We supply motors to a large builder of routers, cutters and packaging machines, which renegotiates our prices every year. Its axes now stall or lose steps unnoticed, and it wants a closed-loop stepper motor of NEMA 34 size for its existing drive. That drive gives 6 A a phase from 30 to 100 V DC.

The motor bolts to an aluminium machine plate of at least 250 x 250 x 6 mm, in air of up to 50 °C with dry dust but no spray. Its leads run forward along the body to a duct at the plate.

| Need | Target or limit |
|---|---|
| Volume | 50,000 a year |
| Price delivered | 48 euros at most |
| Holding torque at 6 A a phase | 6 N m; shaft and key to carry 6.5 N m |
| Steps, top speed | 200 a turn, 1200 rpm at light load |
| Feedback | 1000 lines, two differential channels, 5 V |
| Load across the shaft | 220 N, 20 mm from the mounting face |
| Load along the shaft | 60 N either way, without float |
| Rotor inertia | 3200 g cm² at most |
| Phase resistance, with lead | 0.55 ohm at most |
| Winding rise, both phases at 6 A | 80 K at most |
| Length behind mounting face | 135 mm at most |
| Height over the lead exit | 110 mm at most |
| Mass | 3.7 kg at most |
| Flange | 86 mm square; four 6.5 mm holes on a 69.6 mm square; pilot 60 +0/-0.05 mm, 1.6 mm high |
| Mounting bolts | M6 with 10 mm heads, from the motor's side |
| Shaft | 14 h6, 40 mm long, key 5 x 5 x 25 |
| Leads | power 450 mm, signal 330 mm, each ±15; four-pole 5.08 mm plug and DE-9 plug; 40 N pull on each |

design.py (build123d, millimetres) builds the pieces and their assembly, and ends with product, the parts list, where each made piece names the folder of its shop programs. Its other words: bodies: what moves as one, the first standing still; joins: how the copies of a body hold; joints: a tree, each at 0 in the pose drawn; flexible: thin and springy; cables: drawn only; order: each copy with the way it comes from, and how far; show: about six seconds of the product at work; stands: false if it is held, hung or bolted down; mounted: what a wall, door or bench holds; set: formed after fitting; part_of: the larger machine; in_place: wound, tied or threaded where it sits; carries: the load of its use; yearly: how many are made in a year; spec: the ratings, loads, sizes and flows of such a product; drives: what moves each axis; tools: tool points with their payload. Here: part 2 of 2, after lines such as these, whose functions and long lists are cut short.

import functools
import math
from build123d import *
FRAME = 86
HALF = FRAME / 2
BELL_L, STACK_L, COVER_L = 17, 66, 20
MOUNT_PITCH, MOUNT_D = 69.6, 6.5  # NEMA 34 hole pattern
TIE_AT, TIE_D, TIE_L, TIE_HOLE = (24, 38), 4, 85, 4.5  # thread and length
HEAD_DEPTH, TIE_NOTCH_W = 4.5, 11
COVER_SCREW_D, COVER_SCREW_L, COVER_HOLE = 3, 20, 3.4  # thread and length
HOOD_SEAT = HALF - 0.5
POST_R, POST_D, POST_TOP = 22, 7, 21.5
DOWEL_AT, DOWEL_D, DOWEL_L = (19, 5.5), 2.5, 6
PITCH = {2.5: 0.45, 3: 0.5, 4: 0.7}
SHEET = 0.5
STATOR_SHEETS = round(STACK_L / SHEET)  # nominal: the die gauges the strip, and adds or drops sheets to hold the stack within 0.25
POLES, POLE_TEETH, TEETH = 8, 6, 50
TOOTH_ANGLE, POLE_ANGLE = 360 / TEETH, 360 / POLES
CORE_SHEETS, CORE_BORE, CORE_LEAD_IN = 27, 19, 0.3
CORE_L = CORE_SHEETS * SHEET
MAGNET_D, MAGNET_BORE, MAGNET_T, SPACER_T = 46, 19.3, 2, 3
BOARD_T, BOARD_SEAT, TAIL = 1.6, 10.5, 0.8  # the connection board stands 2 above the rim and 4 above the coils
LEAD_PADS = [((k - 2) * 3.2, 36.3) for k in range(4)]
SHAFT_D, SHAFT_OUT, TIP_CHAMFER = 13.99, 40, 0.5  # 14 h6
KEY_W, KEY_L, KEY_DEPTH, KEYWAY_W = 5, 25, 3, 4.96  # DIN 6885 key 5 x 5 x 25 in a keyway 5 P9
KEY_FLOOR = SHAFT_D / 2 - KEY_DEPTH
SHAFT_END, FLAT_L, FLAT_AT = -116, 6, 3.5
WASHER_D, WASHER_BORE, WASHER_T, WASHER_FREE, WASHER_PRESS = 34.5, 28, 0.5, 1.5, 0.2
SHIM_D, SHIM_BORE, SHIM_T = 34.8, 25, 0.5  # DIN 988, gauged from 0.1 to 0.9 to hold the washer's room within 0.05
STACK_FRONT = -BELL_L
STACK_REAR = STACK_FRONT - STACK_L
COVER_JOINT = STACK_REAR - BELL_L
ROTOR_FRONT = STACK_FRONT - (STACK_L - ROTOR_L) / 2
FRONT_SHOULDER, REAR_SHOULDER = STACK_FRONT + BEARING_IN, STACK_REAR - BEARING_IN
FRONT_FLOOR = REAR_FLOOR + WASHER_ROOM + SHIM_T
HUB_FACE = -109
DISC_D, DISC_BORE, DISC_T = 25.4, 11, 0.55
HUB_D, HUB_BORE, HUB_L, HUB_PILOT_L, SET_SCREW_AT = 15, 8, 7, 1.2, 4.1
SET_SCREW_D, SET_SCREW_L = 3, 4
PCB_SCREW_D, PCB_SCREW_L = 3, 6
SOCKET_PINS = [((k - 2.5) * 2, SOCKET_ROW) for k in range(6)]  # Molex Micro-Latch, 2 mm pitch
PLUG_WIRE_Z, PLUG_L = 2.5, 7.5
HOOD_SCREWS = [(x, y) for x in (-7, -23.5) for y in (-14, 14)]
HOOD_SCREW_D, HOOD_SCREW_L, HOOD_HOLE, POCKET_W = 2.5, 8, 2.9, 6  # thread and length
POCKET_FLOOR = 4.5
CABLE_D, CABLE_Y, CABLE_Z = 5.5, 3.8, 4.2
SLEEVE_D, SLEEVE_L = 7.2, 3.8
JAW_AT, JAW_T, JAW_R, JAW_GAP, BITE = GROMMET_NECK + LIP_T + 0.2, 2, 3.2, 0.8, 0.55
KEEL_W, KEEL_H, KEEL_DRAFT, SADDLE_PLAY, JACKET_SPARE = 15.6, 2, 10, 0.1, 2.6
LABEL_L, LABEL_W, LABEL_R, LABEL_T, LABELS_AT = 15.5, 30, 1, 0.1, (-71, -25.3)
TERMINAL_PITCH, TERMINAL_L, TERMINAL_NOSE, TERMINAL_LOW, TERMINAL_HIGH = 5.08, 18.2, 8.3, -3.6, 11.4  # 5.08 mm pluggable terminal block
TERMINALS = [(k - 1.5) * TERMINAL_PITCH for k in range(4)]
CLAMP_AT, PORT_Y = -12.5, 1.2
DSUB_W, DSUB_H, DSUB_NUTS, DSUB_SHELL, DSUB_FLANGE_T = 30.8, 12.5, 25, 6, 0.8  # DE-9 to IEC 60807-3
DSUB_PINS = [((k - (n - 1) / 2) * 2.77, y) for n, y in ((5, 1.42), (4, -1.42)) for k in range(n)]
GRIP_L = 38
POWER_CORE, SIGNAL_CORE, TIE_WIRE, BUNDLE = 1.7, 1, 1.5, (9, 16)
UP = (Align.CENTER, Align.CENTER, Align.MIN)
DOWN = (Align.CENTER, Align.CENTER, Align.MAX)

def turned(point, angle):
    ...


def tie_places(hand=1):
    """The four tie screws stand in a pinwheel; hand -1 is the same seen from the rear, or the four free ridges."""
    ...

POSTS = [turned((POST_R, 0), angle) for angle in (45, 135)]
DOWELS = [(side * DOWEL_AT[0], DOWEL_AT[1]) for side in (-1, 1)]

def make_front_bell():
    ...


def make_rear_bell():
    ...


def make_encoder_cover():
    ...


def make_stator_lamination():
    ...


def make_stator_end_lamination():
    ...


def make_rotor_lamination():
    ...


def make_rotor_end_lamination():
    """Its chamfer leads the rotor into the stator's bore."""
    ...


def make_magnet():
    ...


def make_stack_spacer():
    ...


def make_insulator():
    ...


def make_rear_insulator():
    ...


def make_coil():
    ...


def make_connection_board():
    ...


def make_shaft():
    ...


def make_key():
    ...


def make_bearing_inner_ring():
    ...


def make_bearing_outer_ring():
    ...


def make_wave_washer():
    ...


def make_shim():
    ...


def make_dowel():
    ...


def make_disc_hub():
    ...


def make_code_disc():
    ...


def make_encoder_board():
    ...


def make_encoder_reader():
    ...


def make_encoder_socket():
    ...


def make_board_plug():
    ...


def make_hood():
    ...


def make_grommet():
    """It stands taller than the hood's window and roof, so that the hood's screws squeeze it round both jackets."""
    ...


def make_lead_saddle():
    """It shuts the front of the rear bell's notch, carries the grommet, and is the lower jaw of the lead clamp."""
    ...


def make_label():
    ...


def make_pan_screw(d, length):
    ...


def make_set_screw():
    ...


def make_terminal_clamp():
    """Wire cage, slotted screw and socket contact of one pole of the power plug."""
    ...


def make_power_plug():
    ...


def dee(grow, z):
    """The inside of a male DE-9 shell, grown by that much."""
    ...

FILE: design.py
def make_encoder_plug_shell():
    with BuildPart() as shell:
        with BuildSketch():
            RectangleRounded(DSUB_W, DSUB_H, 1)
        extrude(amount=DSUB_FLANGE_T)
        extrude(dee(0.4, DSUB_FLANGE_T), DSUB_SHELL)
        extrude(dee(0, 0), DSUB_FLANGE_T + DSUB_SHELL, mode=Mode.SUBTRACT)
        # Jack nuts 4-40 UNC
        with BuildSketch(Plane.XY.offset(DSUB_FLANGE_T)):
            with GridLocations(DSUB_NUTS, 0, 2, 1):
                RegularPolygon(2.4, 6, major_radius=False, rotation=30)
                Circle(1.4, mode=Mode.SUBTRACT)
        extrude(amount=DSUB_SHELL - 0.5)
    return shell.part


def make_encoder_plug_pin():
    with BuildPart() as pin:
        Cylinder(0.5, DSUB_SHELL, align=UP)
        fillet(pin.edges().sort_by(Axis.Z)[-1], 0.4)
    return pin.part


def make_encoder_plug_grip():
    # Sections from the flange back: z, width, height, corner radius
    sections = [(-6, 31, 13, 2), (-17, 30, 13, 2.5), (-30, 14, 11, 4)]
    with BuildPart() as grip:
        for z, width, height, radius in sections:
            with BuildSketch(Plane.XY.offset(z)):
                RectangleRounded(width, height, radius)
        loft(ruled=True)
        with BuildSketch():
            RectangleRounded(DSUB_W + 1.8, DSUB_H + 2, 1.5)
        extrude(amount=sections[0][0])
        # Thumb recesses, ribbed strain relief and pin insulator
        for side in (-1, 1):
            with BuildSketch(Plane.XZ.offset(side * sections[0][2] / 2)):
                with Locations((0, -13)):
                    RectangleRounded(17, 9, 2)
            extrude(amount=0.6, both=True, mode=Mode.SUBTRACT)
        Cylinder(4, GRIP_L, align=DOWN)
        with Locations(*[(0, 0, 2.5 * k - GRIP_L) for k in range(3)]):
            Cylinder(4.7, 1.5, align=UP)
        with Locations((0, 0, -GRIP_L)):
            Cylinder(CABLE_D / 2 + 0.1, 2, align=UP, mode=Mode.SUBTRACT)
        extrude(dee(0, 0), DSUB_FLANGE_T + 0.5)
        with Locations(*DSUB_PINS):
            Cylinder(0.5, DSUB_SHELL, align=UP, mode=Mode.SUBTRACT)
    return grip.part


def forward(x, spin=0):
    """On the motor's axis at x, with the piece's Z toward the shaft's tip and its Y up."""
    return Plane((x, 0, HALF), x_dir=(0, 1, 0), z_dir=(1, 0, 0)).location * Rot(Z=spin)


def backward(x, spin=0):
    """The same, with the piece's Z toward the encoder."""
    return Plane((x, 0, HALF), x_dir=(0, -1, 0), z_dir=(-1, 0, 0)).location * Rot(Z=spin)


# The front face of each magnet. A core stands on either face, the rear one turned over: north, south, north, south from the front.
MAGNETS = [ROTOR_FRONT - CORE_L - k * (2 * CORE_L + MAGNET_T + SPACER_T) for k in range(2)]
CORES = [place for x in MAGNETS for place in (forward(x), backward(x - MAGNET_T))]
AT_HOOD = Location((STACK_REAR, 0, HALF + HOOD_SEAT))
ON_BOARD = backward(STACK_REAR - POST_TOP - BOARD_T)
AT_POWER_PLUG = Location((-42.3, -54, 113.5), (102, 9, -27))
AT_ENCODER_PLUG = Location((-16.5, -31, 100.5), (126, 44, -67))
AT_TIE = Location((-62.7, -6, 144), (-37, -37, -13))

if __name__ == "__main__":
    stator_sheet, rotor_sheet, rotor_end = make_stator_lamination(), make_rotor_lamination(), make_rotor_end_lamination()
    coil, magnet, dowel, label = make_coil(), make_magnet(), make_dowel(), make_label()
    inner_ring, outer_ring = make_bearing_inner_ring(), make_bearing_outer_ring()
    tie_screw, cover_screw = make_pan_screw(TIE_D, TIE_L), make_pan_screw(COVER_SCREW_D, COVER_SCREW_L)
    hood_screw, board_screw = make_pan_screw(HOOD_SCREW_D, HOOD_SCREW_L), make_pan_screw(PCB_SCREW_D, PCB_SCREW_L)
    clamp, plug_pin = make_terminal_clamp(), make_encoder_plug_pin()
    bearings = [forward(FRONT_SHOULDER), backward(REAR_SHOULDER)]
    assembly = Compound(children=[
        forward(STACK_FRONT) * make_front_bell(),  # Front bell-1
        backward(STACK_REAR) * make_rear_bell(),  # Rear bell-1
        backward(COVER_JOINT) * make_encoder_cover(),  # Encoder cover-1
        *[forward(STACK_REAR + k * SHEET) * stator_sheet for k in range(STATOR_SHEETS - 1)],  # Stator lamination
        forward(STACK_FRONT - SHEET) * make_stator_end_lamination(),  # Stator end lamination-1
        forward(STACK_FRONT) * make_insulator(),  # Insulator-1
        backward(STACK_REAR) * make_rear_insulator(),  # Rear insulator-1
        *[backward(STACK_REAR, k * POLE_ANGLE) * coil for k in range(POLES)],  # Coil
        backward(STACK_REAR - BOARD_SEAT) * make_connection_board(),  # Connection board-1
        forward(0) * make_shaft(),  # Shaft-1
        forward(SHAFT_OUT - KEY_L) * Pos(0, KEY_FLOOR) * make_key(),  # Key-1
        *[core * Pos(Z=k * SHEET) * rotor_sheet for core in CORES for k in range(CORE_SHEETS - 1)],  # Rotor lamination
        *[core * Pos(Z=CORE_L - SHEET) * rotor_end for core in CORES],  # Rotor end lamination
        *[backward(x) * magnet for x in MAGNETS],  # Magnet
        forward(MAGNETS[1] + CORE_L) * make_stack_spacer(),  # Stack spacer-1
        *[place * inner_ring for place in bearings],  # Bearing inner ring
        *[place * outer_ring for place in bearings],  # Bearing outer ring
        backward(STACK_FRONT + FRONT_FLOOR) * make_shim(),  # Shim-1
        backward(STACK_FRONT + FRONT_FLOOR - SHIM_T) * make_wave_washer(),  # Wave washer-1
        *[forward(-HEAD_DEPTH) * Pos(*p) * tie_screw for p in tie_places()],  # Tie screw
        backward(HUB_FACE) * make_disc_hub(),  # Disc hub-1
        forward(HUB_FACE - HUB_PILOT_L) * make_code_disc(),  # Code disc-1
        Location((HUB_FACE - SET_SCREW_AT, 0, HALF + FLAT_AT + SET_SCREW_L)) * make_set_screw(),  # Set screw-1
        backward(STACK_REAR - POST_TOP) * make_encoder_board(),  # Encoder board-1
        ON_BOARD * make_encoder_reader(),  # Encoder reader-1
        ON_BOARD * make_encoder_socket(),  # Encoder socket-1
        ON_BOARD * make_board_plug(),  # Board plug-1
        *[ON_BOARD * Pos(*p, -DOWEL_L) * dowel for p in DOWELS],  # Dowel
        *[ON_BOARD * Pos(*p) * board_screw for p in POSTS],  # Board screw
        *[backward(COVER_JOINT - COVER_L + HEAD_DEPTH) * Pos(*p) * cover_screw for p in tie_places(-1)],  # Cover screw
        AT_HOOD * make_lead_saddle(),  # Lead saddle-1
        AT_HOOD * Plane.YZ.location * make_grommet(),  # Grommet-1
        AT_HOOD * make_hood(),  # Hood-1
        *[AT_HOOD * Pos(x, y, POCKET_FLOOR) * hood_screw for x, y in HOOD_SCREWS],  # Hood screw
        *[Location((x, 0, FRAME)) * label for x in LABELS_AT],  # Label
        AT_POWER_PLUG * make_power_plug(),  # Power plug-1
        *[AT_POWER_PLUG * Pos(x, 0) * clamp for x in TERMINALS],  # Terminal clamp
        AT_ENCODER_PLUG * make_encoder_plug_grip(),  # Encoder plug grip-1
        AT_ENCODER_PLUG * make_encoder_plug_shell(),  # Encoder plug shell-1
        *[AT_ENCODER_PLUG * Pos(*p) * plug_pin for p in DSUB_PINS],  # Encoder plug pin
    ])


def copies(name, count, first=1):
    return [f"{name}-{k}" for k in range(first, first + count)]


def cable(d, colour, points, start, end):
    """A cable through points, which leaves along start and arrives along end."""
    points = [Vector(p) for p in points]
    ways = [Vector(start), *((c - b).normalized() + (b - a).normalized() for a, b, c in zip(points, points[1:], points[2:])), Vector(end)]
    return {"d": d, "finish": f"{colour} plastic",
            "through": [["stator", [round(v, 2) for v in p], [round(v, 3) for v in w.normalized()]] for p, w in zip(points, ways)]}


def put(names, way=None, travel=0):
    step = {"put": [names] if isinstance(names, str) else names}
    return {**step, "from": way, "travel": travel} if way else step


def stacked(sheets, way):
    return [put(sheets[0]), *[put(sheet, way, 2) for sheet in sheets[1:]]]


FRONT, REAR, ABOVE, BELOW = [1, 0, 0], [-1, 0, 0], [0, 0, 1], [0, 0, -1]
LEAD_Z = HALF + HOOD_SEAT + CABLE_Z
POWER_JACKET_END, ENCODER_JACKET_END = STACK_REAR - JAW_AT - JAW_T - JACKET_SPARE, COVER_JOINT - 1
CORE_BEND = 3 * POWER_CORE
POWER_WAY, ENCODER_WAY = Plane(AT_POWER_PLUG), Plane(AT_ENCODER_PLUG)
# The leads, 450 and 330 long within 15, lie folded in a bundle
POWER_LOOPS = [(-67.5, 5, 90), (-54.5, 5, 94), (-46.5, 4.5, 103.5), (-46, 4.5, 116), (-55.5, 3.5, 131.5), (-61.5, 10.5, 141),
               (-64, 26.5, 146.5), (-67.5, 49.5, 152.5), (-78.5, 55.5, 161.5), (-90.5, 48, 167.5), (-93, 32, 167.5), (-77, 11.5, 158.5),
               (-69, -8.5, 144.5), (-63.5, -16.5, 127), (-57, -10.5, 115.5), (-52, 2.5, 113.5), (-53, 14, 121), (-68.5, 20, 142.5),
               (-82.5, 21, 152.5), (-89.5, 15, 163), (-89, 4.5, 169.5), (-83, -6.5, 169), (-75, -13, 161), (-63.5, -11, 145.5),
               (-52, -12.5, 129)]
ENCODER_LOOPS = [(-69.5, -4.5, 91.5), (-60.5, -7.5, 99), (-54.5, -22, 118), (-50, -23.5, 129), (-50, -21.5, 138), (-55, -18.5, 146),
                 (-65, -17.5, 152), (-78, -23, 160), (-92, -24.5, 167), (-103, -17, 174), (-105.5, -2.5, 180), (-98.5, 12, 182.5),
                 (-84.5, 18, 178), (-70.5, 11.5, 166.5), (-62, 1, 151.5), (-52.5, 0, 135.5)]
TIE_LOOP = [(-13, 15, 2), (-11, 14, 0), *[(BUNDLE[0] * turned((1, 0), a)[0], BUNDLE[1] * turned((1, 0), a)[1], (a - 495) * TIE_WIRE / 360) for a in range(150, 841, 30)],
            (-8.5, 14, 2), (-11, 15, 1.5), (-12, 16.5, -1)]
POWER_COLOURS = ["red", "black", "blue", "green"]  # B+, A+, B-, A- on the connection board
TERMINAL_COLOURS = ["black", "green", "red", "blue"]  # A+, A-, B+, B- on the plug
SIGNAL_COLOURS = ["black", "blue", "green", "yellow", "white", "red"]  # A+, A-, B-, B+, ground, 5 V
QUAD = [(0.9, -0.9), (0.9, 0.9), (-0.9, 0.9), (-0.9, -0.9)]
SEXTET = [turned((-1.2, 0), angle) for angle in (-165, 135, -105, 75, -45, 15)]

STATOR_STACK = [*copies("Stator lamination", STATOR_SHEETS - 1), "Stator end lamination-1"]
ROTOR_STACKS = [[*copies("Rotor lamination", CORE_SHEETS - 1, k * (CORE_SHEETS - 1) + 1), f"Rotor end lamination-{k + 1}"] for k in range(4)]
COILS = copies("Coil", POLES)
POWER_PLUG = ["Power plug-1", *copies("Terminal clamp", 4)]
ENCODER_PLUG = ["Encoder plug grip-1", "Encoder plug shell-1", *copies("Encoder plug pin", 9)]
TERMINAL_BLOCK = "pluggable screw terminal plug, 4 poles, 5.08 mm, 300 V 15 A"
DSUB = "D-sub DE-9 male cable plug with moulded grip, 5 A"

product = {
    "name": "Closed-loop hybrid stepper motor, 86 mm frame with 60 mm pilot, 6 N m",
    "yearly": 50000,
    "pieces": {
        "Front bell": {"folder": "front_bell", "material": "aluminium A380", "finish": "black paint"},
        "Rear bell": {"folder": "rear_bell", "material": "aluminium A380", "finish": "black paint"},
        "Encoder cover": {"folder": "encoder_cover", "material": "aluminium A380", "finish": "black paint"},
        # All sheets come from strip that is insulated on both faces
        # Each sheet lists the finishing of its stack, which is done once, after stacking, and coats only the edges
        "Stator lamination": {"folder": "stator_lamination", "material": "electrical steel M400-50A", "finish": "black paint"},
        "Stator end lamination": {"folder": "stator_end_lamination", "material": "electrical steel M400-50A", "finish": "black paint"},
        "Rotor lamination": {"folder": "rotor_lamination", "material": "electrical steel M400-50A", "finish": "steel"},
        "Rotor end lamination": {"folder": "rotor_end_lamination", "material": "electrical steel M400-50A", "finish": "steel"},
        # Both insulators are of insulation class B, 130 C
        "Insulator": {"folder": "insulator", "material": "PA6-GF30 V0", "finish": "white plastic"},
        "Rear insulator": {"folder": "rear_insulator", "material": "PA6-GF30 V0", "finish": "white plastic", "set": True},
        # The wire is soft while a needle winds it, and rigid once varnished
        "Coil": {"folder": "coil", "material": "copper", "finish": "copper", "flexible": True},
        "Connection board": {"folder": "connection_board", "material": "FR4", "finish": "green plastic"},
        "Shaft": {"folder": "shaft", "material": "stainless steel 303", "finish": "stainless steel"},
        "Stack spacer": {"folder": "stack_spacer", "material": "aluminium 5052-H32", "finish": "aluminium"},
        "Disc hub": {"folder": "disc_hub", "material": "aluminium 6061-T6", "finish": "aluminium"},
        "Encoder board": {"folder": "encoder_board", "material": "FR4", "finish": "green plastic"},
        "Hood": {"folder": "hood", "material": "PA6-GF30", "finish": "black plastic"},
        "Lead saddle": {"folder": "lead_saddle", "material": "PA6-GF30", "finish": "black plastic"},
        "Grommet": {"folder": "grommet", "material": "rubber NBR", "finish": "black rubber"},
        "Label": {"folder": "label", "material": "PET", "finish": "#d5d9de plastic"},
        "Magnet": {"bought": "NdFeB ring magnet N38SH 46 x 19.3 x 2, axially oriented, supplied unmagnetised", "material": "NdFeB",
                   "finish": "nickel", "grams": 20.5},
        "Key": {"bought": "parallel key DIN 6885 5 x 5 x 25, one round end", "material": "steel C45", "finish": "steel", "grams": 4.8},
        "Bearing inner ring": {"bought": "BEARING 6202"},
        "Bearing outer ring": {"bought": "BEARING 6202"},
        "Wave washer": {"bought": f"wave spring washer {WASHER_D} x {WASHER_BORE} x {WASHER_T}, three waves, free height {WASHER_FREE}",
                        "material": "spring steel", "finish": "blackened steel", "grams": 1.3, "flexible": True},
        "Shim": {"bought": f"shim ring DIN 988 25 x 35 x {SHIM_T}", "material": "steel DC01", "finish": "steel", "grams": 1.8},
        "Code disc": {"bought": f"chrome-on-glass code disc, 1000 lines, {DISC_D} x {DISC_BORE} x {DISC_T}", "material": "glass",
                      "finish": "clear", "grams": 0.6},
        "Encoder reader": {"bought": "transmissive optical encoder module with two locating pegs, 2 channels, 1000 lines, 5 V 20 mA, to 115 C",
                           "material": "PPS-GF40", "finish": "black plastic", "grams": 1.5},
        "Encoder socket": {"bought": "Molex Micro-Latch 53254-0670 socket, 6 poles, 2 A, to 105 C", "material": "PA6-GF30",
                           "finish": "white plastic", "grams": 0.4},
        "Board plug": {"bought": "Molex Micro-Latch 51065-0600 plug with crimp contacts, 2 A, to 105 C", "material": "PBT-GF30",
                       "finish": "white plastic", "grams": 0.4},
        "Dowel": {"bought": f"ISO2338 {DOWEL_D}x{DOWEL_L}"},
        "Tie screw": {"bought": f"motor tie screw M{TIE_D} x {TIE_L}, pan head with cross recess", "material": "bolt steel 23MnB4",
                      "finish": "zinc steel", "grams": 9.4,
                      "threads": [{"male": True, "d": TIE_D, "pitch": PITCH[TIE_D], "from": [0, 0, 15 - TIE_L], "to": [0, 0, -TIE_L]}]},
        "Cover screw": {"bought": f"ISO7045 M{COVER_SCREW_D}x{COVER_SCREW_L}"},
        "Hood screw": {"bought": f"ISO7045 M{HOOD_SCREW_D}x{HOOD_SCREW_L}"},
        "Board screw": {"bought": f"ISO7045 M{PCB_SCREW_D}x{PCB_SCREW_L}"},
        "Set screw": {"bought": f"ISO4026 M{SET_SCREW_D}x{SET_SCREW_L}"},
        "Power plug": {"bought": TERMINAL_BLOCK, "material": "PA6", "finish": "#6cc47f plastic", "grams": 3},
        "Terminal clamp": {"bought": TERMINAL_BLOCK, "material": "brass C260", "finish": "nickel", "grams": 1},
        "Encoder plug grip": {"bought": DSUB, "material": "PVC", "finish": "black plastic", "grams": 14},
        "Encoder plug shell": {"bought": DSUB, "material": "steel DC01", "finish": "nickel", "grams": 4},
        "Encoder plug pin": {"bought": DSUB, "material": "brass C260", "finish": "brass", "grams": 0.05},
    },
    "bodies": {
        "stator": ["Front bell-1"],
        "rotor": ["Shaft-1", "Key-1", *[sheet for stack in ROTOR_STACKS for sheet in stack], *copies("Magnet", 2), "Stack spacer-1",
                  *copies("Bearing inner ring", 2), "Disc hub-1", "Code disc-1", "Set screw-1"],
    },
    # All screws go in with a medium thread locker, which is not listed as a join
    "joins": [
        *[[a, b, "press"] for stack in (STATOR_STACK, *ROTOR_STACKS) for a, b in zip(stack, stack[1:])],
        *[[sheet, "Shaft-1", "press"] for stack in ROTOR_STACKS for sheet in stack],
        *[[name, "Shaft-1", "press"] for name in ("Key-1", *copies("Bearing inner ring", 2))],
        *[[f"Magnet-{k + 1}", sheet, "glue"] for k in range(2) for sheet in (ROTOR_STACKS[2 * k][0], ROTOR_STACKS[2 * k + 1][0])],
        ["Insulator-1", STATOR_STACK[-1], "glue"], ["Rear insulator-1", STATOR_STACK[0], "glue"],
        *[[name, insulator, "glue"] for name in COILS for insulator in ("Insulator-1", "Rear insulator-1")],
        ["Rear insulator-1", "Connection board-1", "stake"],
        *[[name, "Connection board-1", "solder"] for name in COILS],
        *[[name, "Rear bell-1", "press"] for name in copies("Dowel", 2)],
        ["Code disc-1", "Disc hub-1", "glue"],
        ["Encoder reader-1", "Encoder board-1", "solder"], ["Encoder socket-1", "Encoder board-1", "solder"],
        ["Board plug-1", "Encoder socket-1", "press"],  # a friction lock that fingers undo
        # Each label sticks to all the sheets under it
        *[[f"Label-{k + 1}", STATOR_STACK[int((x - STACK_REAR) / SHEET)], "glue"] for k, x in enumerate(LABELS_AT)],
    ],
    "joints": [{"name": "shaft", "type": "hinge", "on": "stator", "moves": "rotor", "at": [0, 0, HALF], "axis": FRONT}],
    "drives": [{"joint": "shaft", "by": [STATOR_STACK[STATOR_SHEETS // 2 + 10], ROTOR_STACKS[1][9]], "rated": 6, "peak": 6.5, "speed": 7200, "brake": False}],
    "tools": [{"on": "Shaft-1", "at": [20, 0, HALF], "payload_kg": 13.3}],
    # Both rails come from the separate drive, which is isolated from the mains and trips on overcurrent; the host's stop button
    #   cuts that drive's supply, and the host's frame earths the flange. There is no brake and no fan.
    # Motor rail: 30 to 100 V DC, chopped to 6 A a phase. Power plug (15 A), 4 x 0.75 mm2 lead, connection board;
    #   phase A is coils 5, 7, 1, 3 in series, phase B is coils 4, 6, 8, 2, every second one reversed.
    # Encoder rail: 5 V, 0.1 A. DE-9 plug, three-pair lead, Micro-Latch plug and socket, encoder board; the reader's channels A and B
    #   return through the AM26C31 line driver and the same lead to the drive. DE-9: A on 1 and 2, B on 4 and 5, ground on 7, 5 V on 8.
    # Both leads are of 105 C PVC, and are clamped by their jackets between hood and saddle; the cores behind the clamp lie slack.
    "cables": [
        cable(CABLE_D, "black", [(POWER_JACKET_END, CABLE_Y, LEAD_Z), (STACK_REAR, CABLE_Y, LEAD_Z), (STACK_REAR + SLEEVE_L, CABLE_Y, LEAD_Z),
                                 *POWER_LOOPS, POWER_WAY.from_local_coords((0, PORT_Y, -TERMINAL_L - 13))], FRONT, POWER_WAY.z_dir),
        cable(CABLE_D, "black", [(ENCODER_JACKET_END, -CABLE_Y, LEAD_Z), (STACK_REAR, -CABLE_Y, LEAD_Z), (STACK_REAR + SLEEVE_L, -CABLE_Y, LEAD_Z),
                                 *ENCODER_LOOPS, ENCODER_WAY.from_local_coords((0, 0, 2 - GRIP_L))], FRONT, ENCODER_WAY.z_dir),
        *[cable(POWER_CORE, colour, [(POWER_JACKET_END, CABLE_Y + u, LEAD_Z + v),
                                     (POWER_JACKET_END - CORE_BEND, (CABLE_Y + u - x) / 2, LEAD_Z + v - CORE_BEND),
                                     (STACK_REAR - BOARD_SEAT - BOARD_T - POWER_CORE / 2, -x, HALF + y)], REAR, BELOW)
          for colour, (u, v), (x, y) in zip(POWER_COLOURS, QUAD, LEAD_PADS)],
        *[cable(POWER_CORE, colour, [POWER_WAY.from_local_coords((-u, PORT_Y + v, -TERMINAL_L - 13)),
                                     POWER_WAY.from_local_coords((x, PORT_Y, CLAMP_AT - 2.5))], POWER_WAY.z_dir, POWER_WAY.z_dir)
          for colour, (u, v), x in zip(TERMINAL_COLOURS, QUAD, TERMINALS)],
        *[cable(SIGNAL_CORE, colour, [(ENCODER_JACKET_END, u - CABLE_Y, LEAD_Z + v),
                                      Plane(ON_BOARD).from_local_coords((x, y + PLUG_L, PLUG_WIRE_Z))], REAR, BELOW)
          for colour, (u, v), (x, y) in zip(SIGNAL_COLOURS, SEXTET, SOCKET_PINS)],
        cable(TIE_WIRE, "black", [Plane(AT_TIE).from_local_coords(p) for p in TIE_LOOP], FRONT, BELOW),
    ],
    "order": [
        # The stack is painted outside, and its bore is honed once the winding is varnished.
        # The skirts' taper leads each insulator into the slots, until its saddles lie on the poles.
        # The power lead is soldered to the connection board from both open sides before that goes on and is staked.
        {"group": "wound stator", "steps": [
            *stacked(STATOR_STACK, FRONT), put("Insulator-1", FRONT, 40), put("Rear insulator-1", REAR, 40),
            {"put": COILS, "in_place": "wound"}, put("Connection board-1", REAR, 10)]},
        *[{"group": f"core {k + 1}", "steps": stacked(stack, (FRONT, REAR)[k % 2])} for k, stack in enumerate(ROTOR_STACKS)],
        # Each core's tab enters the shaft's slot, which clocks it and takes its torque; the magnets are still dead, and go on either way up.
        # Before the bearings go on, the rotor is ground between the shaft's centres, washed and lacquered.
        {"group": "rotor set", "steps": [
            put("Shaft-1"), put("@core 1", REAR, 100), put("Magnet-1", REAR, 100), put("@core 2", REAR, 100), put("Stack spacer-1", REAR, 100),
            put("@core 3", REAR, 100), put("Magnet-2", REAR, 100), put("@core 4", REAR, 100),
            put(["Bearing inner ring-1", "Bearing outer ring-1"], FRONT, 60), put(["Bearing inner ring-2", "Bearing outer ring-2"], REAR, 40)]},
        # A camera centres the disc's track on the hub's bore within 0.005 before the glue cures.
        {"group": "code wheel", "steps": [put("Disc hub-1"), put("Code disc-1", FRONT, 5)]},
        {"group": "reader board", "steps": [put("Encoder board-1"), put(["Encoder reader-1", "Encoder socket-1"], REAR, 10)]},
        # A gauge reads the front bearing's height over the stack, and calls the shim.
        {"group": "front end", "steps": [put("Front bell-1"), put("Shim-1", REAR, 25), put("Wave washer-1", REAR, 25)]},
        # The power lead comes with the stator, and its cores slide into the rear bell's open notch.
        put("Rear bell-1"), put("@wound stator", FRONT, 20), put("@rotor set", FRONT, 115),
        put("@front end", FRONT, 65), put(copies("Tie screw", 4), FRONT, 95),
        # One pulse in a solenoid now magnetises both magnets the same way, in the closed motor.
        put("Key-1", ABOVE, 10), put(copies("Label", 2), ABOVE, 5),
        # The hub stops on the shaft's shoulder, which sets the disc's gap; the dowels draw the board onto its place.
        put("@code wheel", REAR, 15), put("Set screw-1", ABOVE, 10),
        put("@reader board", ABOVE, 60), put(copies("Dowel", 2), REAR, 15), put(copies("Board screw", 2), REAR, 15),
        # The encoder lead comes finished, with a plug on each end.
        put("Board plug-1", ABOVE, 15), put(ENCODER_PLUG, ABOVE, 30),
        put("Encoder cover-1", REAR, 25), put(copies("Cover screw", 4), REAR, 30),
        put("Lead saddle-1", ABOVE, 15), put("Grommet-1", ABOVE, 15), put("Hood-1", ABOVE, 15), put(copies("Hood screw", 4), ABOVE, 20),
        put(POWER_PLUG, list(POWER_WAY.z_dir), 30),
    ],
    "show": [{"move": {"shaft": 90}, "seconds": 0.7}, {"move": {"shaft": 180}, "seconds": 0.7}, {"move": {"shaft": 270}, "seconds": 0.7},
             {"move": {"shaft": 1080}, "seconds": 2, "steady": True}, {"move": {"shaft": 0}, "seconds": 2}],
    "carries": [{"on": ["Shaft-1"], "newtons": 220}],
    "stands": False, "mounted": ["Front bell-1"], "part_of": "CNC machine axis",
    "spec": {
        "grams": 3300, "mates": [["Front bell-1", f"holes {MOUNT_PITCH}"]],  # NEMA 34 hole pattern
        "loads": [{"on": "Shaft-1", "newtons": 220, "way": BELOW, "at": [20, 0, HALF]},
                  {"on": "Shaft-1", "newtons": 60, "way": REAR, "at": [SHAFT_OUT, 0, HALF]}, {"joint": "shaft", "newton_metres": 6.5}],
    },
}
